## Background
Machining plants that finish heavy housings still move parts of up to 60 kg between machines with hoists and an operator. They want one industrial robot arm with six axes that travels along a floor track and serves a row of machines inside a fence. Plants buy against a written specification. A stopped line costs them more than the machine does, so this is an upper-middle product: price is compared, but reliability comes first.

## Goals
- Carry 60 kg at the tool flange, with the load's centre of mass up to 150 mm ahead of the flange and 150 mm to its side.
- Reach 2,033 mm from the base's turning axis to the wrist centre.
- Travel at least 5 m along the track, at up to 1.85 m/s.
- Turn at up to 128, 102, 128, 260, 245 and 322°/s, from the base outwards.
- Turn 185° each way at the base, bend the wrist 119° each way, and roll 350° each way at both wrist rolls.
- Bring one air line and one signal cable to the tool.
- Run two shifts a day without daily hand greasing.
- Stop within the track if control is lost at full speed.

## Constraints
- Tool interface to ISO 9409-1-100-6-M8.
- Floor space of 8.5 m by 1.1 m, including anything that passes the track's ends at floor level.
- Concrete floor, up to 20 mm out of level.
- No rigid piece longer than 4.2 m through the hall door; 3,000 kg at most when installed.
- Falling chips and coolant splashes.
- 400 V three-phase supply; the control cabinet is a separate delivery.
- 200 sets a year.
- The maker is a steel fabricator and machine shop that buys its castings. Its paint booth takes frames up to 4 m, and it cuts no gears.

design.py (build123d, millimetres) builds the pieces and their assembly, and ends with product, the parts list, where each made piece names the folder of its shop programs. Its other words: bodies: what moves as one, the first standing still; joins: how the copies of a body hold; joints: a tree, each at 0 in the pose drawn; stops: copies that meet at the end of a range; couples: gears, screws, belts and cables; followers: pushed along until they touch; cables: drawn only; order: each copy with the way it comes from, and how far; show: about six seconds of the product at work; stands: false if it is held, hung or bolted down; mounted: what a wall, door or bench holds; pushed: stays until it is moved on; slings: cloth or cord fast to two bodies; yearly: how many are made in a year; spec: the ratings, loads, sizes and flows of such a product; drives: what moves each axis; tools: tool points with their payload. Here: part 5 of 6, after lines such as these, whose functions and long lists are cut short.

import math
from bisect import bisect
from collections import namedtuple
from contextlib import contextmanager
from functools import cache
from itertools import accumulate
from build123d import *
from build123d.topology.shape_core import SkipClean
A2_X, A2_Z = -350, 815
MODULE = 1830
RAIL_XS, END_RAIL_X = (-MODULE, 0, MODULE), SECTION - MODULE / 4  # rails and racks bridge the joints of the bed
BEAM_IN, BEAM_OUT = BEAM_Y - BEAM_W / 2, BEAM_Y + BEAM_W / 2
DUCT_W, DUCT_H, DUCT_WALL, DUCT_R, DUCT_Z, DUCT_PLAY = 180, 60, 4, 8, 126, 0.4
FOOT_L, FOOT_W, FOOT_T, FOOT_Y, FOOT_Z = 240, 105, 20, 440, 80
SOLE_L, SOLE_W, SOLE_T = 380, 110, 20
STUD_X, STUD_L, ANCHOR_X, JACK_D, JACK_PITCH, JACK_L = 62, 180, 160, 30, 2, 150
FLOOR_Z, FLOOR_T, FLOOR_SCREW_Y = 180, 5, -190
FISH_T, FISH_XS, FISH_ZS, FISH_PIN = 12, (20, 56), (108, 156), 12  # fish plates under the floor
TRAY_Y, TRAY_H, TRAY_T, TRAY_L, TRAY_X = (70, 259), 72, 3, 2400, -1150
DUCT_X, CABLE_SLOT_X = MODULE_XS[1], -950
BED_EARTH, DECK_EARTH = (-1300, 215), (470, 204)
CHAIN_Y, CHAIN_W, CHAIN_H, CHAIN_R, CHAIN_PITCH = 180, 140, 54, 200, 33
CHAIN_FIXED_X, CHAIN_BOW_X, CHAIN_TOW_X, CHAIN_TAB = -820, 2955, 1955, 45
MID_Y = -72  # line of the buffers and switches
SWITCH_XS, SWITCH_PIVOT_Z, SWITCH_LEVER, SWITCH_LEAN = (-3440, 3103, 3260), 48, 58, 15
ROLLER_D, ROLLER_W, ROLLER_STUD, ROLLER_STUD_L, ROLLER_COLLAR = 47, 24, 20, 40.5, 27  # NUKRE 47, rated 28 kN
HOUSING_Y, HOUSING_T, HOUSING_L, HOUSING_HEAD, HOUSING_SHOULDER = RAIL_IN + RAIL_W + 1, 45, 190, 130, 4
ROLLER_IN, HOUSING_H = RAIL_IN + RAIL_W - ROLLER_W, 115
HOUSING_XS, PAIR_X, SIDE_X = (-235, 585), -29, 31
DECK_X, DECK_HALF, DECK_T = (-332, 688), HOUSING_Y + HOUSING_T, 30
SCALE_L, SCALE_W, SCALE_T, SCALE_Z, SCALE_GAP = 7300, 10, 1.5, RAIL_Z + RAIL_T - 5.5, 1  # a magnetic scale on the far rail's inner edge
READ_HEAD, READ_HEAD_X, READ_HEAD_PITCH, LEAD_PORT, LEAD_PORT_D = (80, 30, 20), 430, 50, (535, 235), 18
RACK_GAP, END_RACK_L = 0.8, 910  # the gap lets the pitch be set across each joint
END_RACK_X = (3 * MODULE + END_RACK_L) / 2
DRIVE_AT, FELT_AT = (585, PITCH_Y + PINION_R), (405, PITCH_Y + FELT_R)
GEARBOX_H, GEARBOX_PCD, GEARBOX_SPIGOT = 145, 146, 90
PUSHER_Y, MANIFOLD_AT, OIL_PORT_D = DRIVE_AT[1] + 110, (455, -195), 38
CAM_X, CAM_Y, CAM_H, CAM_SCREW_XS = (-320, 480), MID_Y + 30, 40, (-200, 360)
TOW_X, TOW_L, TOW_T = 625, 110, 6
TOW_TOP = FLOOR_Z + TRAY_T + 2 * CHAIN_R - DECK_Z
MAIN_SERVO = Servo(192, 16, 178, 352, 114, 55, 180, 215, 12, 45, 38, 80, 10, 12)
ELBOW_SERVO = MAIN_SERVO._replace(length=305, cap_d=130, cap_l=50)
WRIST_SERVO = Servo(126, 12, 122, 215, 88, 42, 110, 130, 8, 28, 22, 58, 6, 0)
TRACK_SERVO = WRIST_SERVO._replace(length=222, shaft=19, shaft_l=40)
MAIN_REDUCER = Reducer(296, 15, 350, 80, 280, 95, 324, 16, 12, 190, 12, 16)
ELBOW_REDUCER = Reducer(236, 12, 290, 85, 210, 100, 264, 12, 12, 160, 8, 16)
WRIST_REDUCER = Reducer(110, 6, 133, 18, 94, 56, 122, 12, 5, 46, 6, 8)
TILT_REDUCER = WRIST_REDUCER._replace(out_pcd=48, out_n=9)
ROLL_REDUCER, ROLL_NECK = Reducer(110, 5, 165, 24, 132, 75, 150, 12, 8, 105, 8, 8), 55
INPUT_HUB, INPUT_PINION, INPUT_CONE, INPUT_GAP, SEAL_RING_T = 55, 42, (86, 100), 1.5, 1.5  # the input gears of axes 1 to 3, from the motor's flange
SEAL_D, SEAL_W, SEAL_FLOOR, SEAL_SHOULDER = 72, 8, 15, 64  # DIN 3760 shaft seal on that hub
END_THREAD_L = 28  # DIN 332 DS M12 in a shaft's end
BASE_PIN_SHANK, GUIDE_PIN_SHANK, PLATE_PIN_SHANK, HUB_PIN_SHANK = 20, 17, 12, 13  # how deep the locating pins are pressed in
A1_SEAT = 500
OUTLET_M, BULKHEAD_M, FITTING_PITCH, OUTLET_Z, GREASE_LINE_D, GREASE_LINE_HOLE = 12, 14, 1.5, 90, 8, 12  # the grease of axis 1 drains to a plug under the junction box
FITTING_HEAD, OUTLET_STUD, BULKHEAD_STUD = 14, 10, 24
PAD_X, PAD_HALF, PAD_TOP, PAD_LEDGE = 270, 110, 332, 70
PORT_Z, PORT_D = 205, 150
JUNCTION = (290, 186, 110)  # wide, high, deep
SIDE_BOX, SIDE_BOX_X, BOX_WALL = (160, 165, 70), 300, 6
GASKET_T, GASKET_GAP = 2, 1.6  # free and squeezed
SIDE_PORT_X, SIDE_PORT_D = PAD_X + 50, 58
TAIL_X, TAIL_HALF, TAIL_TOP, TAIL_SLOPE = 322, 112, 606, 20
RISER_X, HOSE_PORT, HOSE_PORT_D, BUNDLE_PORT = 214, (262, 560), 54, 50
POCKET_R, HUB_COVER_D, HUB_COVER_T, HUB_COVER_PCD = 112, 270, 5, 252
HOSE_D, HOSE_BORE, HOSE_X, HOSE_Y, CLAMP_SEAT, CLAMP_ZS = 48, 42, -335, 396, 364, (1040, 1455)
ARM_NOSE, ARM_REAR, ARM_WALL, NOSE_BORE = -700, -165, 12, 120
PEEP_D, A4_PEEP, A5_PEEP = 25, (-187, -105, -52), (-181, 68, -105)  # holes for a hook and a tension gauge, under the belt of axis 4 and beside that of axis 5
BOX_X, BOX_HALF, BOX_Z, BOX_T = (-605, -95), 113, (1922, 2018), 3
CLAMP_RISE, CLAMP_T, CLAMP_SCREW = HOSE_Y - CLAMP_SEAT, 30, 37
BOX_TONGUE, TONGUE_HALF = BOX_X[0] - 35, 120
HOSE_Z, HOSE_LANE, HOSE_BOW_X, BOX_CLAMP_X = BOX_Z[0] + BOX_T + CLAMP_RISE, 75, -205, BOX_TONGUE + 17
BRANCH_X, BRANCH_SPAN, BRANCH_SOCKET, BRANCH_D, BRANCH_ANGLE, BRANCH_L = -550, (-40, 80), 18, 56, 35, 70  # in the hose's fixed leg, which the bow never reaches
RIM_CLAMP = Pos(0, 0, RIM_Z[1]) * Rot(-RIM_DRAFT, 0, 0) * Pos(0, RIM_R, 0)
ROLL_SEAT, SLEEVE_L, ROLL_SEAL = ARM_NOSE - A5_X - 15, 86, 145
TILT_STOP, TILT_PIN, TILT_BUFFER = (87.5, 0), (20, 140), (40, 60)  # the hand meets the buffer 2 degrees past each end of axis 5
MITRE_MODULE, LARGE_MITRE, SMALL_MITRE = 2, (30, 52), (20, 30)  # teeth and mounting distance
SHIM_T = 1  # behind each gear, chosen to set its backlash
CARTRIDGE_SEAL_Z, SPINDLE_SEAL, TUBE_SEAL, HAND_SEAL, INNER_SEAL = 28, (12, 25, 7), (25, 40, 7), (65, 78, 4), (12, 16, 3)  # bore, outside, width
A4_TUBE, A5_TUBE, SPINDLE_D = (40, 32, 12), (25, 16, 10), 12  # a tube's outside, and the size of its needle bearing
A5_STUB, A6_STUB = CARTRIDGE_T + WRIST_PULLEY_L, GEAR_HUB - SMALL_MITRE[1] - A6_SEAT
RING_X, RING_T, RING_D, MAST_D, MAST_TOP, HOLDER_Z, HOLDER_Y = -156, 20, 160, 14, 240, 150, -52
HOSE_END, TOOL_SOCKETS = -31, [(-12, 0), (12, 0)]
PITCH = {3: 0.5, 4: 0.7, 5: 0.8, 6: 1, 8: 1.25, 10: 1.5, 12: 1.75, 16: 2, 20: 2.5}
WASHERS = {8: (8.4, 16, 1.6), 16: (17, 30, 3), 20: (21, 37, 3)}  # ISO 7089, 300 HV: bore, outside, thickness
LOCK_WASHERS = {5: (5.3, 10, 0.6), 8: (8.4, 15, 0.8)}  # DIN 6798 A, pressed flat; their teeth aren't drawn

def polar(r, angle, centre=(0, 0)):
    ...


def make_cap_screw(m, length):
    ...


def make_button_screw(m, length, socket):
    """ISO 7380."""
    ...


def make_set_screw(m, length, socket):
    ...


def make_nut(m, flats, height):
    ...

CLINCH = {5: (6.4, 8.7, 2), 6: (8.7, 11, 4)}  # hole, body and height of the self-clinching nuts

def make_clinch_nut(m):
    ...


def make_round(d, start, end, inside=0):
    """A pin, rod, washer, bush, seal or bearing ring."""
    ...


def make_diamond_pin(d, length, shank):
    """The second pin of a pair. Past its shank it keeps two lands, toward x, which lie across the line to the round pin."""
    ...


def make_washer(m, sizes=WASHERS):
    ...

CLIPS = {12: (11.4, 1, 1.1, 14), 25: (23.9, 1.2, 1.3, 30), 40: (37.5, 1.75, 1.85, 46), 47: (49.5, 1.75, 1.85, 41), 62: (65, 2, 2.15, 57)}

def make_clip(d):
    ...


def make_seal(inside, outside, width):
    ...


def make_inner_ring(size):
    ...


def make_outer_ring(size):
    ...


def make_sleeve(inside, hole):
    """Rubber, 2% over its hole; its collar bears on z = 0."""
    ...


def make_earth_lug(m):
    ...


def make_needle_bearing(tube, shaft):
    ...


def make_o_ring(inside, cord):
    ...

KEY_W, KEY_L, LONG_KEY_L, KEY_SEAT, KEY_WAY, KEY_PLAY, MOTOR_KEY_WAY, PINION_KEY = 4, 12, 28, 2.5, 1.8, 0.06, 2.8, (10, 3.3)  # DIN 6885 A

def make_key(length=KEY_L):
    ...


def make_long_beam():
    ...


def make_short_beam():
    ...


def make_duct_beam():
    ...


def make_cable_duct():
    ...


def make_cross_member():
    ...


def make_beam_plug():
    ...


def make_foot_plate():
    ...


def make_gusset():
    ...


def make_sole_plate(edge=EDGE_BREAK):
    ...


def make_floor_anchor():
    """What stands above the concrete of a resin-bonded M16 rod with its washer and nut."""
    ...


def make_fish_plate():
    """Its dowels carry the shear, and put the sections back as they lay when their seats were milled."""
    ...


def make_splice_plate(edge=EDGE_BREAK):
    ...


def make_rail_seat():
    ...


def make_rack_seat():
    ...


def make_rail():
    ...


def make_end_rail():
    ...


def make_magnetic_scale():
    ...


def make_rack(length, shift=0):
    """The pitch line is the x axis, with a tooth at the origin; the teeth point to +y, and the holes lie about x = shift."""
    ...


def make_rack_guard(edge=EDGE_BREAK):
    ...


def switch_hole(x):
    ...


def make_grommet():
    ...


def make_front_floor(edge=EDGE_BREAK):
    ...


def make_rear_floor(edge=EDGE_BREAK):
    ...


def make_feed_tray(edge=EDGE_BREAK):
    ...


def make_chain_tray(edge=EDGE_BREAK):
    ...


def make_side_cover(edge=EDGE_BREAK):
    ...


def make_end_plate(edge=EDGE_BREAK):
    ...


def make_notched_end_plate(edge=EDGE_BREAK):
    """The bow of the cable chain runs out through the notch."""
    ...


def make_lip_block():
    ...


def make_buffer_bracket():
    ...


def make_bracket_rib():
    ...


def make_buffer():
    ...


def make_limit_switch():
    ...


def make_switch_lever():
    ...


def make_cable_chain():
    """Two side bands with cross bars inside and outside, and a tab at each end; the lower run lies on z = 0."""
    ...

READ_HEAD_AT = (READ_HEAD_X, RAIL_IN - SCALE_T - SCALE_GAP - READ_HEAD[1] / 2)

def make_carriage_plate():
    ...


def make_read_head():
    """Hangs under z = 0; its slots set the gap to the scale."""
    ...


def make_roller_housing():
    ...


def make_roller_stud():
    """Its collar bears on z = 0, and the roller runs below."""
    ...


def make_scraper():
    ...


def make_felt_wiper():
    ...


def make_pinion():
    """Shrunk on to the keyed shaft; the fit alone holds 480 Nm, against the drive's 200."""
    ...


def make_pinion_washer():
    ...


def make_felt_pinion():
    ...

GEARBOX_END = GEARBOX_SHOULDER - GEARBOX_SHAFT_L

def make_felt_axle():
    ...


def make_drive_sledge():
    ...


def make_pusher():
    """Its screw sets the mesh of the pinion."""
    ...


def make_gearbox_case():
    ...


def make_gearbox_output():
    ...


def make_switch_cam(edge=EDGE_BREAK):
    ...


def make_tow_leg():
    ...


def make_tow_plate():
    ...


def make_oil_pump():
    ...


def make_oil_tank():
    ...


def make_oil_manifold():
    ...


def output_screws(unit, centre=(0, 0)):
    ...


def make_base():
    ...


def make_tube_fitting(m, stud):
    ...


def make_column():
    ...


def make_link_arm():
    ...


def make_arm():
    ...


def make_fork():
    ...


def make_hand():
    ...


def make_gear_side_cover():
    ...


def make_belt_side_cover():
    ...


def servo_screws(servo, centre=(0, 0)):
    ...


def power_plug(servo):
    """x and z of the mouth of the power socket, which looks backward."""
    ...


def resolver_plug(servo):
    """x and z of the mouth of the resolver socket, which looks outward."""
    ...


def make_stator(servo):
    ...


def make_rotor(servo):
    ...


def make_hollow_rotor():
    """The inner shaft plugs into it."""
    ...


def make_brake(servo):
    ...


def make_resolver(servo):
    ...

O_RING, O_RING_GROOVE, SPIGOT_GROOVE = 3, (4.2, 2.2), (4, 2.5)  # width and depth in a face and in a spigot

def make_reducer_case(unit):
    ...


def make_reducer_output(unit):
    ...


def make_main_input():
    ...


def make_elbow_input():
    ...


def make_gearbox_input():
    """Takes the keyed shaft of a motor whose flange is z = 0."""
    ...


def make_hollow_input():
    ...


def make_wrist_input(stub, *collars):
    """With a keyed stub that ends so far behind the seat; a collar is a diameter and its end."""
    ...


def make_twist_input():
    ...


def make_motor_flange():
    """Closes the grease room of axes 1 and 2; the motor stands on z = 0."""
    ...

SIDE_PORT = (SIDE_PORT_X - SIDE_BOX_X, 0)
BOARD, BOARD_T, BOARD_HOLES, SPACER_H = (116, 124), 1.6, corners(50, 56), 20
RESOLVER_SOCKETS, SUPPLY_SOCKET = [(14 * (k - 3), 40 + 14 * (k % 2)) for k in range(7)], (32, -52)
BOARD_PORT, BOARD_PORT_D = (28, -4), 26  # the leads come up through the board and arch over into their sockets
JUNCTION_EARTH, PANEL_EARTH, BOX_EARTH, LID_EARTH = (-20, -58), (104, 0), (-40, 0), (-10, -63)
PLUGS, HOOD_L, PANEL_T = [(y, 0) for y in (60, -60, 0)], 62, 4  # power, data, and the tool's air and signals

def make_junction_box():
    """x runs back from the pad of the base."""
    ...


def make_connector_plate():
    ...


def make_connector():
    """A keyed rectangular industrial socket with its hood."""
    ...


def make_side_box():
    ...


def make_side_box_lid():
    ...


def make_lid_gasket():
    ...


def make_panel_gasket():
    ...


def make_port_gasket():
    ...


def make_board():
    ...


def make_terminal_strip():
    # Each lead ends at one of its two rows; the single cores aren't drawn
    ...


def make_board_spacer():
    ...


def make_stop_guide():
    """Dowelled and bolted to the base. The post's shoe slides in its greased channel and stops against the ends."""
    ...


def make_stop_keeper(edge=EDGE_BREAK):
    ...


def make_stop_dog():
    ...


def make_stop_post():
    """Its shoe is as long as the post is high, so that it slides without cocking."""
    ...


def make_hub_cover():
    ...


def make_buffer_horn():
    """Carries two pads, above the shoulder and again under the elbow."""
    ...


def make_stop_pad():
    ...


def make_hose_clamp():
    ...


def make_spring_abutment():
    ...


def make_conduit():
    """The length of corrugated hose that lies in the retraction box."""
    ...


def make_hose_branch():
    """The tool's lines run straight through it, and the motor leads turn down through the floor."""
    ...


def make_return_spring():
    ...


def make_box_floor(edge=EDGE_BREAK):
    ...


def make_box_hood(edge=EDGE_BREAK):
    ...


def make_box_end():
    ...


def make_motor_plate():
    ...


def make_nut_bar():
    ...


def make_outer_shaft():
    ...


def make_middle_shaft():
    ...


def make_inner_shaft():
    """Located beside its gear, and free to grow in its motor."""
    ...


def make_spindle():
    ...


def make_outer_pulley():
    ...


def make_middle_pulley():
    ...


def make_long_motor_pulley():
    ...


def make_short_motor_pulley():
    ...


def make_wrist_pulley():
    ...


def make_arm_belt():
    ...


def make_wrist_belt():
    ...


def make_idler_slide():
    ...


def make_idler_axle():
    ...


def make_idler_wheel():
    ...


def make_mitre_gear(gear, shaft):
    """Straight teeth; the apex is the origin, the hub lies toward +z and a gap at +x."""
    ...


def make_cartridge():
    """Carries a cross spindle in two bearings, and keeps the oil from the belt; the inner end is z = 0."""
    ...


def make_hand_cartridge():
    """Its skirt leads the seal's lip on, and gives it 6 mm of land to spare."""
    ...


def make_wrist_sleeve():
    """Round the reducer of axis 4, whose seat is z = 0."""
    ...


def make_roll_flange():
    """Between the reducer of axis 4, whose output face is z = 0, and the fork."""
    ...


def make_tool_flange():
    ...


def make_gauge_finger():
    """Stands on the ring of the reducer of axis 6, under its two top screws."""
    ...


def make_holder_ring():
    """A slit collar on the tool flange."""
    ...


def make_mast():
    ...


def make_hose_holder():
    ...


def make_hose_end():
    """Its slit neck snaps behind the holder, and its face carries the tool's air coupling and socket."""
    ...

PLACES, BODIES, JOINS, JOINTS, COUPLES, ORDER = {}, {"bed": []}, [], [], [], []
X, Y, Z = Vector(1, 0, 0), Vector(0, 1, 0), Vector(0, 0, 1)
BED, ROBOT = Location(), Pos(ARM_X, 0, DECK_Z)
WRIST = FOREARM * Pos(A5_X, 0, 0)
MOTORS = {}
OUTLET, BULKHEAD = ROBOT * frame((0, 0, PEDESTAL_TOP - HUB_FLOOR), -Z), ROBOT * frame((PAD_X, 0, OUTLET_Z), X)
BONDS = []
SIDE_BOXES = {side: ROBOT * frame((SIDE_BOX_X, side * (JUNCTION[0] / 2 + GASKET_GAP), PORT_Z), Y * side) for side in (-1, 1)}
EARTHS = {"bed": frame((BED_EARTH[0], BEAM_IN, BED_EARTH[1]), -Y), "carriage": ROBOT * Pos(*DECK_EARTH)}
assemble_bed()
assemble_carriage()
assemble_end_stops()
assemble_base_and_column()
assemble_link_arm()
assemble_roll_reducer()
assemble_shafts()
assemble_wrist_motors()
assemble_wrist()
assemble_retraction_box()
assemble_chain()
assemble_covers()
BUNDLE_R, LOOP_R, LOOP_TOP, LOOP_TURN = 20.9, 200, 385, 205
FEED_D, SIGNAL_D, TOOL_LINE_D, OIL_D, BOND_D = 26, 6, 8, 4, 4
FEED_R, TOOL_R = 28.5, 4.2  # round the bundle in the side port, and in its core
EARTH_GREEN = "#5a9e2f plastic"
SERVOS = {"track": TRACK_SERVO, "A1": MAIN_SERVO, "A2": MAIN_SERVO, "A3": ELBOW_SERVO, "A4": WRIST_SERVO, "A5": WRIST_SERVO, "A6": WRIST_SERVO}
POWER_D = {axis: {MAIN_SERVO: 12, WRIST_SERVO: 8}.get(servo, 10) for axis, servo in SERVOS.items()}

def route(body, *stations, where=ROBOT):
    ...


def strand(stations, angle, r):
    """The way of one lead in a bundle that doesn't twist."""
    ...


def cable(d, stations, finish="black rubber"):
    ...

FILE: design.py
def to_power(axis, side):
    (x, z), r = power_plug(SERVOS[axis]), 3.3 * POWER_D[axis]
    return route(MOTORS[axis]["body"], ((x, 2 * side * r, z), -Z), ((x, side * r, z - r), -Y * side), ((x, 0, z), Z), where=MOTORS[axis]["at"])


def to_resolver(axis, side):
    (x, z), (beside, level) = resolver_plug(SERVOS[axis]), power_plug(SERVOS[axis])
    return route(MOTORS[axis]["body"], ((beside + 10, side * 7.6 * POWER_D[axis], level), -Z), ((x + 24, side * 24, z), -Y * side), ((x, 0, z), -X), where=MOTORS[axis]["at"])


def through_duct(x):
    return route("bed", ((x, BEAM_OUT + 6, DUCT_Z), -Y), ((x, BEAM_IN - 6, DUCT_Z + 8), (0.05, -1, 0.15)), where=BED)


def through_chain(x, y):
    low = FLOOR_Z + TRAY_T + CHAIN_H / 2
    bow = [((CHAIN_BOW_X + CHAIN_R * out, y, low + CHAIN_R * up), heading) for out, up, heading in ((0, 0, X), (1, 1, Z), (0, 2, -X))]
    return (through_duct(x) + route("bed", ((x + 36, y + 24, FLOOR_Z - 4), (0.6, -0.5, 0.55)), ((CHAIN_FIXED_X - 10, y, low), X), *bow, where=BED)
            + route("carriage", ((CHAIN_TOW_X - 20, y, low + 2 * CHAIN_R), -X), where=BED))


def round_pedestal(angle, z, sense):
    return (*polar(LOOP_R, angle), z), (*polar(sense, angle + 90), 0)


def from_socket(socket, angle, r=7.5):
    """Up from a socket of the resolver board, and down through the board's port."""
    port, top = polar(r, angle, BOARD_PORT), BOX_WALL + 2 + SPACER_H + 12
    arch = ((socket[0] + port[0]) / 2, (socket[1] + port[1]) / 2, top + 20), (port[0] - socket[0], port[1] - socket[1], 0)
    return route("carriage", ((*socket, top), Z), arch, ((*port, top - 4), -Z), ((*port, top - 14), -Z), where=SIDE_BOXES[-1])


def from_resolver_socket(k):
    return from_socket(RESOLVER_SOCKETS[k], 250 - 360 * k / 7)


def from_side_box(side):
    """From the terminal strip or the resolver board, round the loop of axis 1 and up into the column."""
    board = JUNCTION[0] / 2 + (BOX_WALL if side > 0 else -12)
    return (route("carriage", *[((SIDE_PORT_X, side * y, PORT_Z), -Y * side) for y in (board, 46)], ((PAD_X + 4, 0, PORT_Z), -X), *[round_pedestal(angle, PORT_Z, 1) for angle in (18, 90, 180)],
                  ((*polar(LOOP_R, LOOP_TURN), (PORT_Z + LOOP_TOP) / 2), Z))
            + route("column", *[round_pedestal(angle, LOOP_TOP, -1) for angle in (180, 100, 26)], ((RISER_X, 0, A1_SEAT - 20), Z), ((RISER_X, 0, A1_SEAT + 9), Z)))


DRESS = (route("column", ((HOSE_PORT[0], TAIL_HALF - 6, HOSE_PORT[1]), Y), ((110, 297, 555), (-1, 0.2, 0)))
         + route("column", *[((x, 0, CLAMP_RISE), -X) for x in (CLAMP_T / 2, -CLAMP_T / 2)], where=ROBOT * RIM_CLAMP)
         + route("link arm", *[((HOSE_X, HOSE_Y, z), Z) for z in (A2_Z, *CLAMP_ZS)], ((-445, 384, 1660), (-0.35, -0.06, 1)))
         + route("arm", ((-490, 340, 1860), (-0.3, -0.45, 1)), ((-700, 165, HOSE_Z), (-0.35, -1, 0)), ((BOX_TONGUE, HOSE_LANE, HOSE_Z), X)))  # it enters the box at the front, not the side
BRANCHES = {  # the last stretch to each motor, and the side from which its leads come
    "A1": (route("column", ((165, 22, 610), (-0.7, 0.3, 0.7)), ((102, 48, 720), (0, 0.15, 1))), -1),
    "A2": (route("column", ((160, -90, 605), (-0.6, -0.7, 0.3)), ((0, -172, 640), -X), ((-230, -95, 655), (-1, 0.2, 0.1)), ((-350, -140, 704), (-0.3, -1, 0.05)), ((-400, -215, 712), (-0.7, -0.65, 0.2))), -1),
    "A3": (route("arm", ((-70, 100, 1800), -Z), ((-95, 92, 1650), (-0.2, -0.1, -1)), ((-135, 0, 1572), (-0.4, -1, 0)), ((-235, -150, 1578), (-0.3, -1, 0))), -1),
    "A4": (route("arm", ((-55, 0, 1895), -Y), ((-70, -160, 1906), -Y), ((-70, -220, 1840), -Z), ((-45, -205, 1765), (0.6, 0.3, -0.7))), 1),
    "A5": (route("arm", ((-48, 118, 1815), (0, 0, -1)),), -1),
    "A6": ([], -1),
}
HOODS = [Vector(PAD_X + JUNCTION[2] + GASKET_GAP + PANEL_T + HOOD_L, y, PORT_Z + z) for y, z in PLUGS]
INSERTS = [hood - X * (HOOD_L + 20) for hood in HOODS]


def from_terminal(lead, tier):
    """Its end leans over to that height on the nearer row of the terminal strip."""
    (body, port, heading), level = lead[0], SIDE_BOXES[1].position.Z
    end = Vector(port.X, port.Y + SPACER_H + tier, level + math.copysign(SIDE_PORT_D / 2, round(port.Z - level, 1) or 1))
    chord = (port - end).normalized()
    return [(body, end, chord * 2 * chord.dot(heading) - heading), *lead]


def through_hose(side):
    """On to the retraction box, down through the hose branch, and back along the arm's shoulder."""
    (x, z), (u, w), low = polar(BRANCH_L, -BRANCH_ANGLE, (BRANCH_X, HOSE_Z)), polar(1, -BRANCH_ANGLE), BOX_Z[0] - 24
    spout = route("arm", ((BRANCH_X - 20, HOSE_LANE, HOSE_Z), X), ((x, HOSE_LANE, z), (u, 0, w)), *[((end, HOSE_LANE + 14, low), X) for end in (x + 75, ARM_REAR + 30)])
    return from_side_box(side) + DRESS + spout


def motor_leads():
    for k, (axis, (branch, side)) in enumerate(BRANCHES.items()):
        bundle = through_hose if MOTORS[axis]["body"] == "arm" else from_side_box
        power, signal = strand(bundle(1), 60 * k, BUNDLE_R - POWER_D[axis] / 2), strand(bundle(-1), 60 * k + 30, BUNDLE_R - SIGNAL_D / 2)
        yield cable(POWER_D[axis], from_terminal(power, 23) + branch + to_power(axis, side))
        yield cable(SIGNAL_D, from_resolver_socket(k) + signal + [(body, point + X * 9, heading) for body, point, heading in branch] + to_resolver(axis, side))


def track_cables():
    power, data, media = HOODS
    yield cable(FEED_D, through_chain(DUCT_X - 72, CHAIN_Y - 44) + route("carriage", ((TOW_X - 50, CHAIN_Y - 66, TOW_TOP + 18), (-1, -0.5, -0.25)), (power + Z * 35, -X)))
    yield cable(POWER_D["track"], through_chain(DUCT_X - 53, CHAIN_Y - 24) + route("carriage", ((540, 80, 290), -Y), ((575, -35, 262), (0.7, -0.7, 0))) + to_power("track", -1))
    yield cable(8, through_chain(DUCT_X - 42, CHAIN_Y - 12) + route("carriage", ((515, 70, 295), (-0.1, -1, -0.2)), (data + Z * 35, -X)))
    for k in range(2):
        yield cable(TOOL_LINE_D, through_chain(DUCT_X - 32 + 10 * k, CHAIN_Y + 11 * k) + route("carriage", ((500 - 10 * k, 95, 290), (-0.1, -1, -0.4)), (media + Z * (25 + 12 * k), -X)))
    yield cable(SIGNAL_D, route("carriage", (data, X), ((600, -75, 215), (1, -0.2, 0.4))) + to_resolver("track", -1))
    for k, axis in enumerate(BRANCHES):
        feed = strand(from_side_box(1)[:1] + route("carriage", ((SIDE_PORT_X, JUNCTION[0] / 2 - 20, PORT_Z), -Y)), 60 * k + 30, FEED_R - POWER_D[axis] / 2)
        yield cable(POWER_D[axis], from_terminal(feed, 12) + route("carriage", (INSERTS[0] + Z * polar(48, 60 * k + 15)[0], X)))
    for d, start, rise in ((8, from_socket(SUPPLY_SOCKET, 0, 0), 0), (SIGNAL_D, from_resolver_socket(6), -12)):
        yield cable(d, start + route("carriage", ((SIDE_PORT_X + 8, PLUGS[1][0] - 44, PORT_Z + rise), Y), (INSERTS[1] + Z * rise, X)))
    for k, x in enumerate(SWITCH_XS):
        (hole, y), along, low = switch_hole(x), X * math.copysign(1, x), FOOT_Z + 10
        lane = y - 8 * (k - 1)
        yield cable(SIGNAL_D, through_duct(DUCT_X + 30 + 12 * k) + route("bed", ((DUCT_X + 250 * along.X, lane, low), along), ((hole - 70 * along.X, lane, low), along), ((hole, y, FLOOR_Z + 6), Z), ((hole, MID_Y - 20, FLOOR_Z + 32), Y), where=BED))
    bed, deck = (route(body, ((28, 0, 4.5), -X), where=where) for body, where in EARTHS.items())
    yield cable(SIGNAL_D, through_duct(DUCT_X + 8) + route("bed", ((DUCT_X - 25, 215, DUCT_Z + 8), -X), ((CABLE_SLOT_X - 50, 218, FLOOR_Z), (-0.6, 0, 0.8)), where=BED) + bed, EARTH_GREEN)
    yield cable(SIGNAL_D, through_chain(DUCT_X - 13, CHAIN_Y + 22) + route("carriage", ((535, DECK_EARTH[1], 250), -Z), ((535, DECK_EARTH[1], 42), -Z)) + deck)
    head = Vector(READ_HEAD_X + READ_HEAD[0] / 2, READ_HEAD_AT[1] - 6, -DECK_T - READ_HEAD[2] / 2)
    yield cable(SIGNAL_D, through_chain(DUCT_X - 4, CHAIN_Y + 32) + route("carriage", *[((*LEAD_PORT, z), -Z) for z in (225, 10, -DECK_T)], (head + (38, -5, -12), (-1, 0.2, 0)), (head, -X)))
    pump = Vector(TOW_X - 62, CHAIN_Y - CHAIN_W / 2 - 62, 105)
    yield cable(SIGNAL_D, route("carriage", (data - Z * 35, X), (pump + (-55, -50, 20), (0.4, 1, -0.4)), (pump, X)))
    yield cable(OIL_D, route("carriage", (pump + (62, -58, -10), -Y), ((MANIFOLD_AT[0] + 11, MANIFOLD_AT[1] + 50, 85), -Y), ((MANIFOLD_AT[0] + 11, MANIFOLD_AT[1] + 13, 44), -Z)), "clear")


def oil_lines():
    """Under the carriage plate, to the four wipers and the felt pinion."""
    (x, y), z = MANIFOLD_AT, -DECK_T - 5
    for end, housing in zip((-1, 1), HOUSING_XS):
        wiper = housing + end * (HOUSING_L / 2 + 3)
        for side in (-1, 1):
            start, lane = (x + 3 * end, y + 3 * side), 130 if side > 0 else y - 52
            crossing = [((CAM_X[1] + 25 + 4 * end, CAM_Y, z), Y)] * (side > 0)
            leaving = ((start[0], start[1] + math.copysign(20, lane - y), z), Y * (lane - y))
            yield cable(OIL_D, route("carriage", ((*start, 0), -Z), ((*start, z + 18), -Z), leaving, *crossing, ((wiper - 40 * end, lane, z), X * end), ((wiper, side * ROLLER_IN, z), Y * side)), "clear")
    yield cable(OIL_D, route("carriage", ((x - 8, y, 0), -Z), ((x - 8, y, z + 18), -Z), ((FELT_AT[0] + 12, FELT_AT[1], z), -X)), "clear")

GREASE_LINE = (route("carriage", ((0, 0, FITTING_HEAD), Z), where=OUTLET) + route("carriage", ((0, 0, OUTLET_Z + POCKET_R), -Z), ((POCKET_R, 0, OUTLET_Z), X))
               + route("carriage", ((0, 0, -BULKHEAD_STUD), Z), where=BULKHEAD))
WRIST_HOSE = route("arm", ((BOX_TONGUE, -HOSE_LANE, HOSE_Z), -X), ((-1020, -55, 2016), -X)) + route("flange", *[((RING_X + x, HOLDER_Y, HOLDER_Z), -X) for x in (20, HOSE_END)], where=WRIST)


def tool_lines():
    """Air and signals, from their connector through axis 1 and both hoses to the hose end."""
    bow = route("arm", *[((*polar(HOSE_LANE, angle, (HOSE_BOW_X, 0)), HOSE_Z), (*polar(1, angle - 90), 0)) for angle in (90, 0, -90)])
    for angle in (0, 180):
        yield cable(TOOL_LINE_D, strand(route("carriage", (INSERTS[2], -X)) + from_side_box(1)[2:] + DRESS + bow + WRIST_HOSE, angle, TOOL_R))


def bonding_wires():
    """From the power connector's earth contact to the junction box, and from there to its plate, the side boxes and their lids."""
    leaving, arriving = ([route("carriage", ((17.5, 0, 3), X * sense), where=lug) for lug in BONDS] for sense in (1, -1))
    ways = [route("carriage", (INSERTS[0] - Z * 52, -X)) + arriving[0], leaving[0] + route("carriage", ((SIDE_PORT_X + 20, PANEL_EARTH[0], PORT_Z - 60), X)) + arriving[5]]
    for (side, box), k in zip(SIDE_BOXES.items(), (1, 3)):
        port = route("carriage", *[((SIDE_PORT[0] - 25, 0, z), Z) for z in (-25, BOX_WALL)], where=box)
        edge = route("carriage", ((0, -42, BOX_WALL + 14), -Y), ((20, -BOARD[1] / 2 - 6, BOX_WALL + SPACER_H + 4), Z), where=box)
        ways += [leaving[0] + port + arriving[k], leaving[k] + edge + arriving[k + 1]]
    return [cable(BOND_D, stations, EARTH_GREEN) for stations in ways]


def copies(name, piece):
    return [where * piece for where in PLACES[name]]


if __name__ == "__main__":
    assembly = Compound(children=[
        *copies("Sole plate", make_sole_plate()),  # Sole plate
        *copies("Floor anchor", make_floor_anchor()),  # Floor anchor
        *copies("Foot stud", make_round(16, -STUD_L, 0)),  # Foot stud
        *copies("Nut M16", make_nut(16, 24, 14.8)),  # Nut M16
        *copies("Long beam", make_long_beam()),  # Long beam
        *copies("Cross member", make_cross_member()),  # Cross member
        *copies("Duct beam", make_duct_beam()),  # Duct beam
        *copies("Short beam", make_short_beam()),  # Short beam
        *copies("Cable duct", make_cable_duct()),  # Cable duct
        *copies("Beam plug", make_beam_plug()),  # Beam plug
        *copies("Foot plate", make_foot_plate()),  # Foot plate
        *copies("Gusset", make_gusset()),  # Gusset
        *copies("Rail seat", make_rail_seat()),  # Rail seat
        *copies("Rack seat", make_rack_seat()),  # Rack seat
        *copies("Levelling screw", make_set_screw(JACK_D, JACK_L, 14)),  # Levelling screw
        *copies("Fish plate", make_fish_plate()),  # Fish plate
        *copies("Dowel 12x24", make_round(FISH_PIN, 0, 24)),  # Dowel 12x24
        *copies("Rail", make_rail()),  # Rail
        *copies("Rack", make_rack(MODULE)),  # Rack
        *copies("End rail", make_end_rail()),  # End rail
        *copies("End rack", make_rack(END_RACK_L, END_RAIL_X - END_RACK_X)),  # End rack
        *copies("Rack guard", make_rack_guard()),  # Rack guard
        *copies("Magnetic scale", make_magnetic_scale()),  # Magnetic scale
        *copies("Front floor", make_front_floor()),  # Front floor
        *copies("Rear floor", make_rear_floor()),  # Rear floor
        *copies("Grommet", make_grommet()),  # Grommet
        *copies("Splice plate", make_splice_plate()),  # Splice plate
        *copies("Feed tray", make_feed_tray()),  # Feed tray
        *copies("Chain tray", make_chain_tray()),  # Chain tray
        *copies("Limit switch", make_limit_switch()),  # Limit switch
        *copies("Switch lever", make_switch_lever()),  # Switch lever
        *copies("Buffer bracket", make_buffer_bracket()),  # Buffer bracket
        *copies("Bracket rib", make_bracket_rib()),  # Bracket rib
        *copies("Buffer", make_buffer()),  # Buffer
        *copies("Roller housing", make_roller_housing()),  # Roller housing
        *copies("Track roller", make_round(ROLLER_D, -1 - ROLLER_W, -1, ROLLER_COLLAR + 0.06)),  # Track roller
        *copies("Roller stud", make_roller_stud()),  # Roller stud
        *copies("Washer M20", make_washer(20)),  # Washer M20
        *copies("Roller nut", make_nut(ROLLER_STUD, 30, 10)),  # Roller nut
        *copies("Felt wiper", make_felt_wiper()),  # Felt wiper
        *copies("Scraper", make_scraper()),  # Scraper
        *copies("Carriage plate", make_carriage_plate()),  # Carriage plate
        *copies("Dowel 16x50", make_round(16, 0, 50)),  # Dowel 16x50
        *copies("Diamond pin 16x50", make_diamond_pin(16, 50, BASE_PIN_SHANK)),  # Diamond pin 16x50
        *copies("Switch cam", make_switch_cam()),  # Switch cam
        *copies("Read head", make_read_head()),  # Read head
        *copies("Lead sleeve", make_sleeve(SIGNAL_D, LEAD_PORT_D)),  # Lead sleeve
        *copies("Felt axle", make_felt_axle()),  # Felt axle
        *copies("Felt pinion", make_felt_pinion()),  # Felt pinion
        *copies("Drive sledge", make_drive_sledge()),  # Drive sledge
        *copies("Gearbox case", make_gearbox_case()),  # Gearbox case
        *copies("Gearbox output", make_gearbox_output()),  # Gearbox output
        *copies("Gearbox input", make_gearbox_input()),  # Gearbox input
        *copies("Pinion", make_pinion()),  # Pinion
        *copies("Pinion washer", make_pinion_washer()),  # Pinion washer
        *copies("Pusher", make_pusher()),  # Pusher
        *copies("Track motor stator", make_stator(TRACK_SERVO)),  # Track motor stator
        *copies("Track motor rotor", make_rotor(TRACK_SERVO)),  # Track motor rotor
        *copies("Track motor brake", make_brake(TRACK_SERVO)),  # Track motor brake
        *copies("Track motor resolver", make_resolver(TRACK_SERVO)),  # Track motor resolver
        *copies("Tow plate", make_tow_plate()),  # Tow plate
        *copies("Tow leg", make_tow_leg()),  # Tow leg
        *copies("Oil pump", make_oil_pump()),  # Oil pump
        *copies("Oil tank", make_oil_tank()),  # Oil tank
        *copies("Oil manifold", make_oil_manifold()),  # Oil manifold
        *copies("Column", make_column()),  # Column
        *copies("Stop dog", make_stop_dog()),  # Stop dog
        *copies("Washer M16", make_washer(16)),  # Washer M16
        *copies("Bundle sleeve", make_sleeve(42, BUNDLE_PORT)),  # Bundle sleeve
        *copies("Hose sleeve", make_sleeve(HOSE_D, HOSE_PORT_D)),  # Hose sleeve
        *copies("Motor flange", make_motor_flange()),  # Motor flange
        *copies("Motor seal", make_round(SEAL_D + 0.3, 0, SEAL_W, INPUT_HUB)),  # Motor seal
        *copies("Grease plug", make_set_screw(8, 8, 4)),  # Grease plug
        *copies("O-ring 254", make_o_ring(254, O_RING)),  # O-ring 254
        *copies("Main reducer case", make_reducer_case(MAIN_REDUCER)),  # Main reducer case
        *copies("Main reducer output", make_reducer_output(MAIN_REDUCER)),  # Main reducer output
        *copies("Main reducer input", make_main_input()),  # Main reducer input
        *copies("O-ring 150", make_o_ring(150, O_RING)),  # O-ring 150
        *copies("Dowel 10x24", make_round(10, 0, 24)),  # Dowel 10x24
        *copies("Base", make_base()),  # Base
        *copies("Outlet fitting", make_tube_fitting(OUTLET_M, OUTLET_STUD)),  # Outlet fitting
        *copies("Bulkhead fitting", make_tube_fitting(BULKHEAD_M, BULKHEAD_STUD)),  # Bulkhead fitting
        *copies("Junction box", make_junction_box()),  # Junction box
        *copies("Bonding lug", make_earth_lug(5)),  # Bonding lug
        *copies("Lock washer M5", make_washer(5, LOCK_WASHERS)),  # Lock washer M5
        *copies("Main motor stator", make_stator(MAIN_SERVO)),  # Main motor stator
        *copies("Main motor rotor", make_rotor(MAIN_SERVO)),  # Main motor rotor
        *copies("Main motor brake", make_brake(MAIN_SERVO)),  # Main motor brake
        *copies("Main motor resolver", make_resolver(MAIN_SERVO)),  # Main motor resolver
        *copies("Sealing ring", make_round(18, 0, SEAL_RING_T, 12.2)),  # Sealing ring
        *copies("Side box", make_side_box()),  # Side box
        *copies("Port gasket", make_port_gasket()),  # Port gasket
        *copies("Lid gasket", make_lid_gasket()),  # Lid gasket
        *copies("Panel gasket", make_panel_gasket()),  # Panel gasket
        *copies("Board spacer", make_board_spacer()),  # Board spacer
        *copies("Resolver board", make_board()),  # Resolver board
        *copies("Side box lid", make_side_box_lid()),  # Side box lid
        *copies("Terminal strip", make_terminal_strip()),  # Terminal strip
        *copies("Connector plate", make_connector_plate()),  # Connector plate
        *copies("Connector", make_connector()),  # Connector
        *copies("Stop post", make_stop_post()),  # Stop post
        *copies("Stop guide", make_stop_guide()),  # Stop guide
        *copies("Stop keeper", make_stop_keeper()),  # Stop keeper
        *copies("Dowel 16x40", make_round(16, 0, 40)),  # Dowel 16x40
        *copies("Diamond pin 16x40", make_diamond_pin(16, 40, GUIDE_PIN_SHANK)),  # Diamond pin 16x40
        *copies("Stop sleeve", make_round(52, -30, 0, 29.2)),  # Stop sleeve
        *copies("Link arm", make_link_arm()),  # Link arm
        *copies("Buffer horn", make_buffer_horn()),  # Buffer horn
        *copies("Elbow horn", make_buffer_horn()),  # Elbow horn
        *copies("Stop pad", make_stop_pad()),  # Stop pad
        *copies("Hose clamp", make_hose_clamp()),  # Hose clamp
        *copies("Outlet plug", make_set_screw(10, 12, 5)),  # Outlet plug
        *copies("Hub cover", make_hub_cover()),  # Hub cover
        *copies("Arm", make_arm()),  # Arm
        *copies("O-ring 216", make_o_ring(216, O_RING)),  # O-ring 216
        *copies("Elbow reducer case", make_reducer_case(ELBOW_REDUCER)),  # Elbow reducer case
        *copies("Elbow reducer output", make_reducer_output(ELBOW_REDUCER)),  # Elbow reducer output
        *copies("Elbow reducer input", make_elbow_input()),  # Elbow reducer input
        *copies("O-ring 120", make_o_ring(120, O_RING)),  # O-ring 120
        *copies("Elbow motor stator", make_stator(ELBOW_SERVO)),  # Elbow motor stator
        *copies("Elbow motor rotor", make_rotor(ELBOW_SERVO)),  # Elbow motor rotor
        *copies("Elbow motor brake", make_brake(ELBOW_SERVO)),  # Elbow motor brake
        *copies("Elbow motor resolver", make_resolver(ELBOW_SERVO)),  # Elbow motor resolver
        *copies("Wrist sleeve", make_wrist_sleeve()),  # Wrist sleeve
        *copies("Roll reducer case", make_reducer_case(ROLL_REDUCER)),  # Roll reducer case
        *copies("Roll reducer output", make_reducer_output(ROLL_REDUCER)),  # Roll reducer output
        *copies("Roll reducer input", make_hollow_input()),  # Roll reducer input
        *copies("Roll seal", make_round(ROLL_REDUCER.d + 0.4, 0, 13, ROLL_SEAL)),  # Roll seal
        *copies("Roll flange", make_roll_flange()),  # Roll flange
        *copies("Tube seal", make_seal(*TUBE_SEAL)),  # Tube seal
        *copies("Inner seal", make_seal(*INNER_SEAL)),  # Inner seal
        *copies("Spindle seal", make_seal(*SPINDLE_SEAL)),  # Spindle seal
        *copies("Hand seal", make_seal(*HAND_SEAL)),  # Hand seal
        *copies("Sealing cap", make_seal(0, PEEP_D, 7)),  # Sealing cap
        *copies("O-ring 60", make_o_ring(60, O_RING)),  # O-ring 60
        *copies("O-ring 65", make_o_ring(65, O_RING)),  # O-ring 65
        *copies("Oil plug", make_set_screw(8, 8, 4)),  # Oil plug
        *copies("Retaining ring 12", make_clip(12)),  # Retaining ring 12
        *copies("Retaining ring 25", make_clip(25)),  # Retaining ring 25
        *copies("Retaining ring 40", make_clip(40)),  # Retaining ring 40
        *copies("Retaining ring 47", make_clip(47)),  # Retaining ring 47
        *copies("Retaining ring 62", make_clip(62)),  # Retaining ring 62
        *copies("Shim", make_round(18, 0, SHIM_T, SPINDLE_D + 0.1)),  # Shim
        *copies("Bearing 6901 inner", make_inner_ring(6901)),  # Bearing 6901 inner
        *copies("Bearing 6901 outer", make_outer_ring(6901)),  # Bearing 6901 outer
        *copies("Outer shaft", make_outer_shaft()),  # Outer shaft
        *copies("Needle bearing 25", make_needle_bearing(A4_TUBE, A5_TUBE[0])),  # Needle bearing 25
        *copies("Bearing 6908 inner", make_inner_ring(6908)),  # Bearing 6908 inner
        *copies("Bearing 6908 outer", make_outer_ring(6908)),  # Bearing 6908 outer
        *copies("Key", make_key()),  # Key
        *copies("Outer pulley", make_outer_pulley()),  # Outer pulley
        *copies("Arm belt", make_arm_belt()),  # Arm belt
        *copies("Middle shaft", make_middle_shaft()),  # Middle shaft
        *copies("Needle bearing 12", make_needle_bearing(A5_TUBE, SPINDLE_D)),  # Needle bearing 12
        *copies("Middle pulley", make_middle_pulley()),  # Middle pulley
        *copies("Bearing 6005 inner", make_inner_ring(6005)),  # Bearing 6005 inner
        *copies("Bearing 6005 outer", make_outer_ring(6005)),  # Bearing 6005 outer
        *copies("Hollow mitre gear", make_mitre_gear(LARGE_MITRE, A5_TUBE[0])),  # Hollow mitre gear
        *copies("Inner shaft", make_inner_shaft()),  # Inner shaft
        *copies("Long key", make_key(LONG_KEY_L)),  # Long key
        *copies("Small mitre gear", make_mitre_gear(SMALL_MITRE, SPINDLE_D)),  # Small mitre gear
        *copies("Motor plate", make_motor_plate()),  # Motor plate
        *copies("Dowel 8x24", make_round(8, 0, 24)),  # Dowel 8x24
        *copies("Diamond pin 8x24", make_diamond_pin(8, 24, PLATE_PIN_SHANK)),  # Diamond pin 8x24
        *copies("Nut bar", make_nut_bar()),  # Nut bar
        *copies("Wrist motor stator", make_stator(WRIST_SERVO)),  # Wrist motor stator
        *copies("Wrist motor rotor", make_rotor(WRIST_SERVO)),  # Wrist motor rotor
        *copies("Wrist motor brake", make_brake(WRIST_SERVO)),  # Wrist motor brake
        *copies("Wrist motor resolver", make_resolver(WRIST_SERVO)),  # Wrist motor resolver
        *copies("Twist motor stator", make_stator(WRIST_SERVO)),  # Twist motor stator
        *copies("Twist motor rotor", make_hollow_rotor()),  # Twist motor rotor
        *copies("Twist motor brake", make_brake(WRIST_SERVO)),  # Twist motor brake
        *copies("Twist motor resolver", make_resolver(WRIST_SERVO)),  # Twist motor resolver
        *copies("Long motor pulley", make_long_motor_pulley()),  # Long motor pulley
        *copies("Short motor pulley", make_short_motor_pulley()),  # Short motor pulley
        *copies("Fork", make_fork()),  # Fork
        *copies("Dowel 20x140", make_round(TILT_PIN[0], 0, TILT_PIN[1])),  # Dowel 20x140
        *copies("Tilt buffer", make_round(TILT_BUFFER[0], 0, TILT_BUFFER[1], TILT_PIN[0] - 0.5)),  # Tilt buffer
        *copies("Hand", make_hand()),  # Hand
        *copies("Washer M8", make_washer(8)),  # Washer M8
        *copies("Bearing 6813 inner", make_inner_ring(6813)),  # Bearing 6813 inner
        *copies("Bearing 6813 outer", make_outer_ring(6813)),  # Bearing 6813 outer
        *copies("Bearing 6201 inner", make_inner_ring(6201)),  # Bearing 6201 inner
        *copies("Bearing 6201 outer", make_outer_ring(6201)),  # Bearing 6201 outer
        *copies("Tilt reducer case", make_reducer_case(TILT_REDUCER)),  # Tilt reducer case
        *copies("Tilt reducer output", make_reducer_output(TILT_REDUCER)),  # Tilt reducer output
        *copies("Tilt reducer input", make_wrist_input(A5_STUB)),  # Tilt reducer input
        *copies("Wrist pulley", make_wrist_pulley()),  # Wrist pulley
        *copies("Twist reducer case", make_reducer_case(WRIST_REDUCER)),  # Twist reducer case
        *copies("Twist reducer output", make_reducer_output(WRIST_REDUCER)),  # Twist reducer output
        *copies("Twist reducer input", make_twist_input()),  # Twist reducer input
        *copies("Gauge finger", make_gauge_finger()),  # Gauge finger
        *copies("Cartridge", make_cartridge()),  # Cartridge
        *copies("Hand cartridge", make_hand_cartridge()),  # Hand cartridge
        *copies("Spindle", make_spindle()),  # Spindle
        *copies("Large mitre gear", make_mitre_gear(LARGE_MITRE, SPINDLE_D)),  # Large mitre gear
        *copies("Wrist belt", make_wrist_belt()),  # Wrist belt
        *copies("Idler slide", make_idler_slide()),  # Idler slide
        *copies("Idler axle", make_idler_axle()),  # Idler axle
        *copies("Idler wheel", make_idler_wheel()),  # Idler wheel
        *copies("Gear side cover", make_gear_side_cover()),  # Gear side cover
        *copies("Belt side cover", make_belt_side_cover()),  # Belt side cover
        *copies("Tool flange", make_tool_flange()),  # Tool flange
        *copies("Holder ring", make_holder_ring()),  # Holder ring
        *copies("Mast", make_mast()),  # Mast
        *copies("Dowel 4x20", make_round(4, 0, 20)),  # Dowel 4x20
        *copies("Hose holder", make_hose_holder()),  # Hose holder
        *copies("Set screw M8", make_set_screw(8, 8, 4)),  # Set screw M8
        *copies("Hose end", make_hose_end()),  # Hose end
        *copies("Box floor", make_box_floor()),  # Box floor
        *copies("Clinch nut M6", make_clinch_nut(6)),  # Clinch nut M6
        *copies("Clinch nut M5", make_clinch_nut(5)),  # Clinch nut M5
        *copies("Conduit", make_conduit()),  # Conduit
        *copies("Conduit stub", make_round(HOSE_D, BOX_TONGUE, BRANCH_X + BRANCH_SPAN[0] + BRANCH_SOCKET, HOSE_BORE)),  # Conduit stub
        *copies("Hose branch", make_hose_branch()),  # Hose branch
        *copies("Spring seat", make_round(62, 0, 18, HOSE_D)),  # Spring seat
        *copies("Return spring", make_return_spring()),  # Return spring
        *copies("Spring abutment", make_spring_abutment()),  # Spring abutment
        *copies("Box hood", make_box_hood()),  # Box hood
        *copies("Box end", make_box_end()),  # Box end
        *copies("Earth lug", make_earth_lug(8)),  # Earth lug
        *copies("Lock washer M8", make_washer(8, LOCK_WASHERS)),  # Lock washer M8
        *copies("Cable chain", make_cable_chain()),  # Cable chain
        *copies("Side cover", make_side_cover()),  # Side cover
        *copies("Notched end plate", make_notched_end_plate()),  # Notched end plate
        *copies("Lip block", make_lip_block()),  # Lip block
        *copies("End plate", make_end_plate()),  # End plate
        *copies("Screw M3x6", make_cap_screw(3, 6)),  # Screw M3x6
        *copies("Screw M4x10", make_cap_screw(4, 10)),  # Screw M4x10
        *copies("Screw M5x8", make_cap_screw(5, 8)),  # Screw M5x8
        *copies("Screw M5x10", make_cap_screw(5, 10)),  # Screw M5x10
        *copies("Screw M5x12", make_cap_screw(5, 12)),  # Screw M5x12
        *copies("Screw M5x16", make_cap_screw(5, 16)),  # Screw M5x16
        *copies("Screw M5x30", make_cap_screw(5, 30)),  # Screw M5x30
        *copies("Screw M5x35", make_cap_screw(5, 35)),  # Screw M5x35
        *copies("Screw M6x12", make_cap_screw(6, 12)),  # Screw M6x12
        *copies("Screw M6x16", make_cap_screw(6, 16)),  # Screw M6x16
        *copies("Screw M6x20", make_cap_screw(6, 20)),  # Screw M6x20
        *copies("Screw M6x25", make_cap_screw(6, 25)),  # Screw M6x25
        *copies("Screw M6x30", make_cap_screw(6, 30)),  # Screw M6x30
        *copies("Screw M8x12", make_cap_screw(8, 12)),  # Screw M8x12
        *copies("Screw M8x16", make_cap_screw(8, 16)),  # Screw M8x16
        *copies("Screw M8x20", make_cap_screw(8, 20)),  # Screw M8x20
        *copies("Screw M8x25", make_cap_screw(8, 25)),  # Screw M8x25
        *copies("Screw M8x30", make_cap_screw(8, 30)),  # Screw M8x30
        *copies("Screw M8x35", make_cap_screw(8, 35)),  # Screw M8x35
        *copies("Screw M8x40", make_cap_screw(8, 40)),  # Screw M8x40
        *copies("Screw M8x45", make_cap_screw(8, 45)),  # Screw M8x45
        *copies("Screw M8x55", make_cap_screw(8, 55)),  # Screw M8x55
        *copies("Screw M10x20", make_button_screw(10, 20, 6)),  # Screw M10x20
        *copies("Screw M12x25", make_cap_screw(12, 25)),  # Screw M12x25
        *copies("Screw M12x30", make_cap_screw(12, 30)),  # Screw M12x30
        *copies("Screw M12x35", make_cap_screw(12, 35)),  # Screw M12x35
        *copies("Screw M12x45", make_cap_screw(12, 45)),  # Screw M12x45
        *copies("Screw M12x50", make_cap_screw(12, 50)),  # Screw M12x50
        *copies("Screw M12x80", make_cap_screw(12, 80)),  # Screw M12x80
        *copies("Screw M12x90", make_cap_screw(12, 90)),  # Screw M12x90
        *copies("Screw M16x35", make_cap_screw(16, 35)),  # Screw M16x35
        *copies("Screw M16x45", make_cap_screw(16, 45)),  # Screw M16x45
        *copies("Screw M16x55", make_cap_screw(16, 55)),  # Screw M16x55
        *copies("Screw M16x60", make_cap_screw(16, 60)),  # Screw M16x60
        *copies("Screw M16x100", make_cap_screw(16, 100)),  # Screw M16x100
        *copies("Screw M20x55", make_cap_screw(20, 55)),  # Screw M20x55
    ])


def made(material, finish, *names, **more):
    return {name: {"folder": name.lower().replace(" ", "_"), "material": material, "finish": finish, **more} for name in names}


def bought(name, finish, material="steel", **more):
    return {"bought": name, "finish": finish, "material": material, **more}


def threads(d, start, end, spots=((0, 0),), male=False, pitch=None):
    return [{"male": male, "d": d, "pitch": pitch or PITCH[d], "from": [x, y, start], "to": [x, y, end]} for x, y in spots]


def servo_pieces(kind, servo, kilowatts, stall, kilograms, shaft=None):
    name = (f"AC servo motor 400 V {kilowatts} kW at 3000 rpm, {stall} Nm at standstill, 4500 rpm at most, 1.4 Nm/A, "
            f"with {shaft or f'keyed shaft {servo.shaft} x {servo.shaft_l}'}, 24 V brake, resolver and temperature sensor")
    shares = {"stator": (BLACK, 0.6), "rotor": ("steel", 0.26), "brake": ("steel", 0.1), "resolver": (BLACK, 0.04)}
    pieces = {f"{kind} motor {part}": bought(name, finish, grams=round(1000 * kilograms * share)) for part, (finish, share) in shares.items()}
    if servo.thread:
        pieces[f"{kind} motor rotor"]["threads"] = threads(servo.thread, servo.shaft_l, servo.shaft_l - END_THREAD_L)
    return pieces


def reducer_pieces(kind, unit, name, finish, kilograms):
    gear = 1000 if unit.case_m > 8 else 50 * kilograms  # a large reducer's input is its pinion alone
    return {f"{kind} reducer case": bought(name, finish, grams=round(380 * kilograms)),
            f"{kind} reducer output": bought(name, finish, grams=round(620 * kilograms - gear), threads=threads(unit.out_m, unit.length, unit.length - 2 * unit.out_m, output_screws(unit))),
            f"{kind} reducer input": bought(name, "steel", grams=round(gear))}


def drive(axis, rated, peak, speed, **more):
    return {"joint": axis, "by": MOTORS[axis]["by"], "rated": rated, "peak": peak, "speed": speed, "brake": True, **more}


WHITE, ORANGE, BLACK, GREY = "#e4e4e2 paint", "#e8650e paint", "#1c1c1e paint", "#38383a paint"
S235, A356, AL = "mild steel S235", "aluminium A356", "aluminium 6061-T6"
GEARBOX, ROLLER, SWITCH = "planetary gearbox size 120, 10:1", "track roller NUKRE 47 with eccentric stud", "roller lever limit switch 24 V, two channels, spring return"
IDLER = "smooth back idler 32 x 15, with ball bearings, on its axle"
PUMP, FELT = "oil pump 24 V 20 W with 1 l tank", "felt lubricating pinion module 3, 18 teeth, on its axle"

product = {
    "name": "Six-axis industrial arm on a floor track",
    "yearly": 200,
    "pieces": {
        **made(S235, WHITE, "Long beam", "Short beam", "Duct beam", "Cable duct", "Cross member", "Beam plug", "Foot plate", "Gusset", "Rail seat", "Rack seat", "Front floor", "Rear floor",
               "Feed tray", "Chain tray", "Side cover", "End plate", "Notched end plate", "Lip block", "Buffer bracket", "Bracket rib", "Tow leg", "Tow plate"),
        **made(S235, ORANGE, "Rack guard", "Carriage plate"),
        **made(S235, "blackened steel", "Sole plate", threads=threads(16, 0, SOLE_T, [(-STUD_X, 0), (STUD_X, 0)])),
        **made(S235, "blackened steel", "Stop guide", "Stop keeper"),
        **made(S235, ORANGE, "Elbow horn", folder="buffer_horn"),
        **made("alloy steel 42CrMo4", "blackened steel", "Stop post"),
        **made(S235, "zinc steel", "Fish plate", "Splice plate", "Idler slide", "Scraper", "Switch cam", "Drive sledge", "Pusher", "Pinion washer", "Nut bar"),
        **made(S235, BLACK, "Connector plate", "Buffer horn"),
        **made("rubber NBR", "black rubber", "Lid gasket", "Panel gasket", "Port gasket"),
        **made("bearing steel 100Cr6", "blackened steel", "Rail", "End rail"),
        **made("steel C45", "blackened steel", "Roller housing", "Stop dog", "Tool flange"),
        **made("steel C45", "steel", "Outer shaft", "Middle shaft", "Inner shaft", "Spindle", "Cartridge", "Hand cartridge", "Outer pulley", "Middle pulley", "Long motor pulley", "Short motor pulley", "Wrist pulley"),
        **made("ductile iron", BLACK, "Base", "Junction box"),
        **made("ductile iron", ORANGE, "Column"),
        **made("steel C45", ORANGE, "Roll flange"),
        **made(A356, ORANGE, "Link arm", "Arm", "Fork"),  # heat-treated to T6 before they are machined
        **made(A356, BLACK, "Side box"),
        **made(AL, ORANGE, "Hub cover", "Motor plate", "Wrist sleeve", "Hand", "Gauge finger", "Gear side cover", "Belt side cover"),
        **made(AL, "aluminium", "Motor flange", "Holder ring"),
        **made(AL, BLACK, "Hose holder", "Side box lid"),
        **made(S235, GREY, "Box floor"),
        **made("aluminium 5052-H32", GREY, "Box hood", "Box end"),
        **made("stainless steel 304", "stainless steel", "Mast"),
        **made("spring steel", "steel", "Return spring"),
        **made("PA12", "black plastic", "Spring abutment"),
        **made("felt", "felt", "Felt wiper"),
        **made("FR4", "green plastic", "Resolver board"),
        **servo_pieces("Track", TRACK_SERVO, 2.2, 7.5, 11),
        **servo_pieces("Main", MAIN_SERVO, 5, 27, 28),
        **servo_pieces("Elbow", ELBOW_SERVO, 3, 14, 20),
        **servo_pieces("Wrist", WRIST_SERVO, 1.2, 4, 8),
        **servo_pieces("Twist", WRIST_SERVO, 1.2, 4, 8, f"keyed hollow shaft {SPINDLE_D}"),
        **reducer_pieces("Main", MAIN_REDUCER, "cycloidal reducer size 500, 161:1, with paired angular-contact bearings", BLACK, 57),
        **reducer_pieces("Elbow", ELBOW_REDUCER, "cycloidal reducer size 160, 141:1, with paired angular-contact bearings", ORANGE, 28),
        **reducer_pieces("Roll", ROLL_REDUCER, "sealed hollow cycloidal reducer size 42, 79:1, with paired angular-contact bearings for 1600 Nm of tilt", "steel", 8),
        **reducer_pieces("Tilt", TILT_REDUCER, "sealed cycloidal reducer size 25, 81:1, with paired angular-contact bearings", "steel", 3.8),
        **reducer_pieces("Twist", WRIST_REDUCER, "sealed cycloidal reducer size 25, 61:1, with crossed rollers", ORANGE, 3.8),
        "Gearbox case": bought(GEARBOX, "aluminium", grams=6000, threads=threads(TRACK_SERVO.screw, GEARBOX_H, GEARBOX_H - 20, servo_screws(TRACK_SERVO))),
        "Gearbox output": bought(GEARBOX, "steel", grams=2200, threads=threads(12, GEARBOX_END, GEARBOX_END + END_THREAD_L)),
        "Gearbox input": bought(GEARBOX, "steel", grams=400),
        "Rack": bought(f"helical rack module 3, 29 x 29 x {MODULE}, hardened and ground to quality 6", "blackened steel"),
        "End rack": bought(f"helical rack module 3, 29 x 29 x {END_RACK_L}, hardened and ground to quality 6", "blackened steel"),
        "Pinion": bought("helical pinion module 3, 25 teeth, bore 32, case-hardened and ground to quality 6", "steel"),
        "Roller stud": bought(ROLLER, "steel", grams=220, threads=threads(ROLLER_STUD, ROLLER_STUD_L - 21, ROLLER_STUD_L, male=True, pitch=1.5)),
        "Track roller": bought(ROLLER, "steel", grams=190),
        "Roller nut": {"bought": "ISO4035 M20x1.5"},
        "Felt axle": bought(FELT, "steel", grams=110, threads=threads(8, -DECK_T, -DECK_T - 15)),
        "Felt pinion": bought(FELT, "felt", "felt", grams=30),
        "Oil pump": bought(PUMP, "aluminium", grams=1900),
        "Oil tank": bought(PUMP, "clear", "PC", grams=200),
        "Oil manifold": bought("progressive oil distributor, five outlets", "aluminium", grams=400),
        "Limit switch": bought(SWITCH, "#d9d8c0 paint", "zinc", grams=260),
        "Switch lever": bought(SWITCH, "zinc steel", grams=30),
        "Magnetic scale": bought(f"self-adhesive absolute magnetic scale {SCALE_W} x {SCALE_L}, with stainless cover strip", "stainless steel", "stainless steel", grams=450),
        "Read head": bought("absolute magnetic read head 24 V, two channels, SIL 2 and PL d, for 5 m/s and a gap to 1.3 mm", "aluminium", "aluminium", grams=120),
        "Buffer": bought("polyurethane end buffer 112 x 46 x 45", "#c81e1e plastic", "TPU", grams=220),
        "Stop pad": bought("polyurethane stop pad 42 x 22 with M8 stud", "#e8650e plastic", "TPU", grams=50, threads=threads(8, 0, -10, male=True)),
        "Stop sleeve": bought("polyurethane tube spring 52 x 30 x 30", "#e8650e plastic", "TPU", grams=50),
        "Cable chain": bought("cable chain 140 x 54, bend radius 200, 5.4 m, with end brackets", "black plastic", "PA6-GF30", grams=12000),
        "Grommet": bought("cable grommet 8 x 16", "black rubber", "rubber", grams=2),

        "Conduit": bought("highly flexible polyurethane corrugated hose 48", "black plastic", "TPU", grams=250),  # each of these two is one hose with the 48 mm cable that it meets
        "Conduit stub": bought("corrugated hose 48", "black plastic", "PA6", grams=20),
        "Hose branch": bought("split Y clamp for corrugated hose 48", "black plastic", "PA6", grams=110),
        "Hose clamp": bought("split hose clamp 48", "black plastic", "PA6", grams=80),  # its two halves close round the hose, as do those of seat and grommet
        "Spring seat": bought("split spring seat clip for hose 48", "black plastic", "PA6", grams=30),
        "Hose end": bought("hose end piece 48 with air coupling and 12-pole socket", "black plastic", "PA6", grams=120),
        "Connector": bought("keyed modular industrial connector size 24 B, 500 V, power contacts 70 A, IP65, with flange seal and hood", GREY, "aluminium", grams=600),
        "Terminal strip": bought("terminal strips 500 V 57 A on a mounting plate", "grey plastic", "PA6", grams=300),
        "Board spacer": bought("hexagon spacer M3 x 20, male and female", "brass", "brass", grams=4, threads=threads(3, 0, -6, male=True) + threads(3, SPACER_H, SPACER_H - 8)),
        "Arm belt": bought("high-torque toothed belt HTD 480-5M-12, 800 N working pull", "black rubber", "rubber", grams=25),  # the belts' teeth aren't drawn
        "Wrist belt": bought("high-torque toothed belt HTD 700-5M-12, 800 N working pull", "black rubber", "rubber", grams=35),
        "Small mitre gear": bought("hardened mitre gear module 2, 20 teeth, bore 12", "steel"),
        "Large mitre gear": bought("hardened mitre gear module 2, 30 teeth, bore 12", "steel"),
        "Hollow mitre gear": bought("hardened mitre gear module 2, 30 teeth, stepped bore 25", "steel"),
        "Needle bearing 12": bought("needle bearing HK1210", "steel", grams=5),
        "Needle bearing 25": bought("needle bearing HK2512", "steel", grams=21),
        "Motor seal": bought("shaft seal DIN 3760 A 55x72x8", "black rubber", "rubber FKM", grams=25),
        "Sealing ring": bought("sealing ring DIN 7603 A 12x18", "copper", "copper"),
        "Outlet fitting": bought("push-in fitting M12x1.5 for 8 mm tube, with coated thread", "brass", "brass", threads=threads(OUTLET_M, 0, -OUTLET_STUD, male=True, pitch=FITTING_PITCH)),
        "Bulkhead fitting": bought("push-in bulkhead fitting M14x1.5 for 8 mm tube, with M8 port", "brass", "brass",
                                   threads=threads(BULKHEAD_M, 0, -BULKHEAD_STUD, male=True, pitch=FITTING_PITCH) + threads(8, FITTING_HEAD, FITTING_HEAD - 12)),
        "Roll seal": bought("shaft seal DIN 3760 A 145x165x13", "black rubber", "rubber NBR", grams=110),
        "Tube seal": bought("shaft seal DIN 3760 A 25x40x7", "black rubber", "rubber NBR", grams=10),
        "Spindle seal": bought("shaft seal DIN 3760 A 12x25x7", "black rubber", "rubber NBR", grams=5),
        "Inner seal": bought("shaft seal G 12x16x3", "black rubber", "rubber NBR", grams=1),
        "Hand seal": bought("slim shaft seal 65x78x4", "black rubber", "rubber NBR", grams=10),
        "Sealing cap": bought("sealing cap 25 x 7", "black rubber", "rubber NBR", grams=6),
        "Tilt buffer": bought("polyurethane tube spring 40 x 20 x 60", "#e8650e plastic", "TPU", grams=70),
        "Shim": bought("shim ring DIN 988 12x18x1", "steel"),
        "Retaining ring 12": bought("snap ring SW 12", "blackened steel", "spring steel"),
        **{f"Retaining ring {d}": bought(f"circlip DIN {standard} {d}x{CLIPS[d][1]}", "blackened steel", "spring steel") for d, standard in ((25, 471), (40, 471), (47, 472), (62, 472))},
        "Floor anchor": bought("resin anchor M16 with washer and nut", "zinc steel"),  # 125 mm more of it are bonded into the concrete
        "Levelling screw": bought("levelling screw M30x2 x 150 with hexagon socket", "zinc steel", threads=threads(JACK_D, 0, -JACK_L, male=True, pitch=JACK_PITCH)),
        "Foot stud": {"bought": f"ROD M16x{STUD_L}"},
        "Nut M16": {"bought": "ISO4032 M16"},
        **{f"Washer M{m}": {"bought": f"ISO7089 M{m}"} for m in WASHERS},
        **{f"Lock washer M{m}": bought(f"serrated lock washer DIN 6798 A {size[0]}", "zinc steel") for m, size in LOCK_WASHERS.items()},
        "Set screw M8": {"bought": "ISO4026 M8x8"},
        **{f"Clinch nut M{m}": {"bought": f"CLINCH M{m}"} for m in CLINCH},
        **{name: {"bought": "ISO4026 M8x8"} for name in ("Grease plug", "Oil plug")},  # fitted with thread sealant
        "Outlet plug": {"bought": "ISO4026 M10x12"},
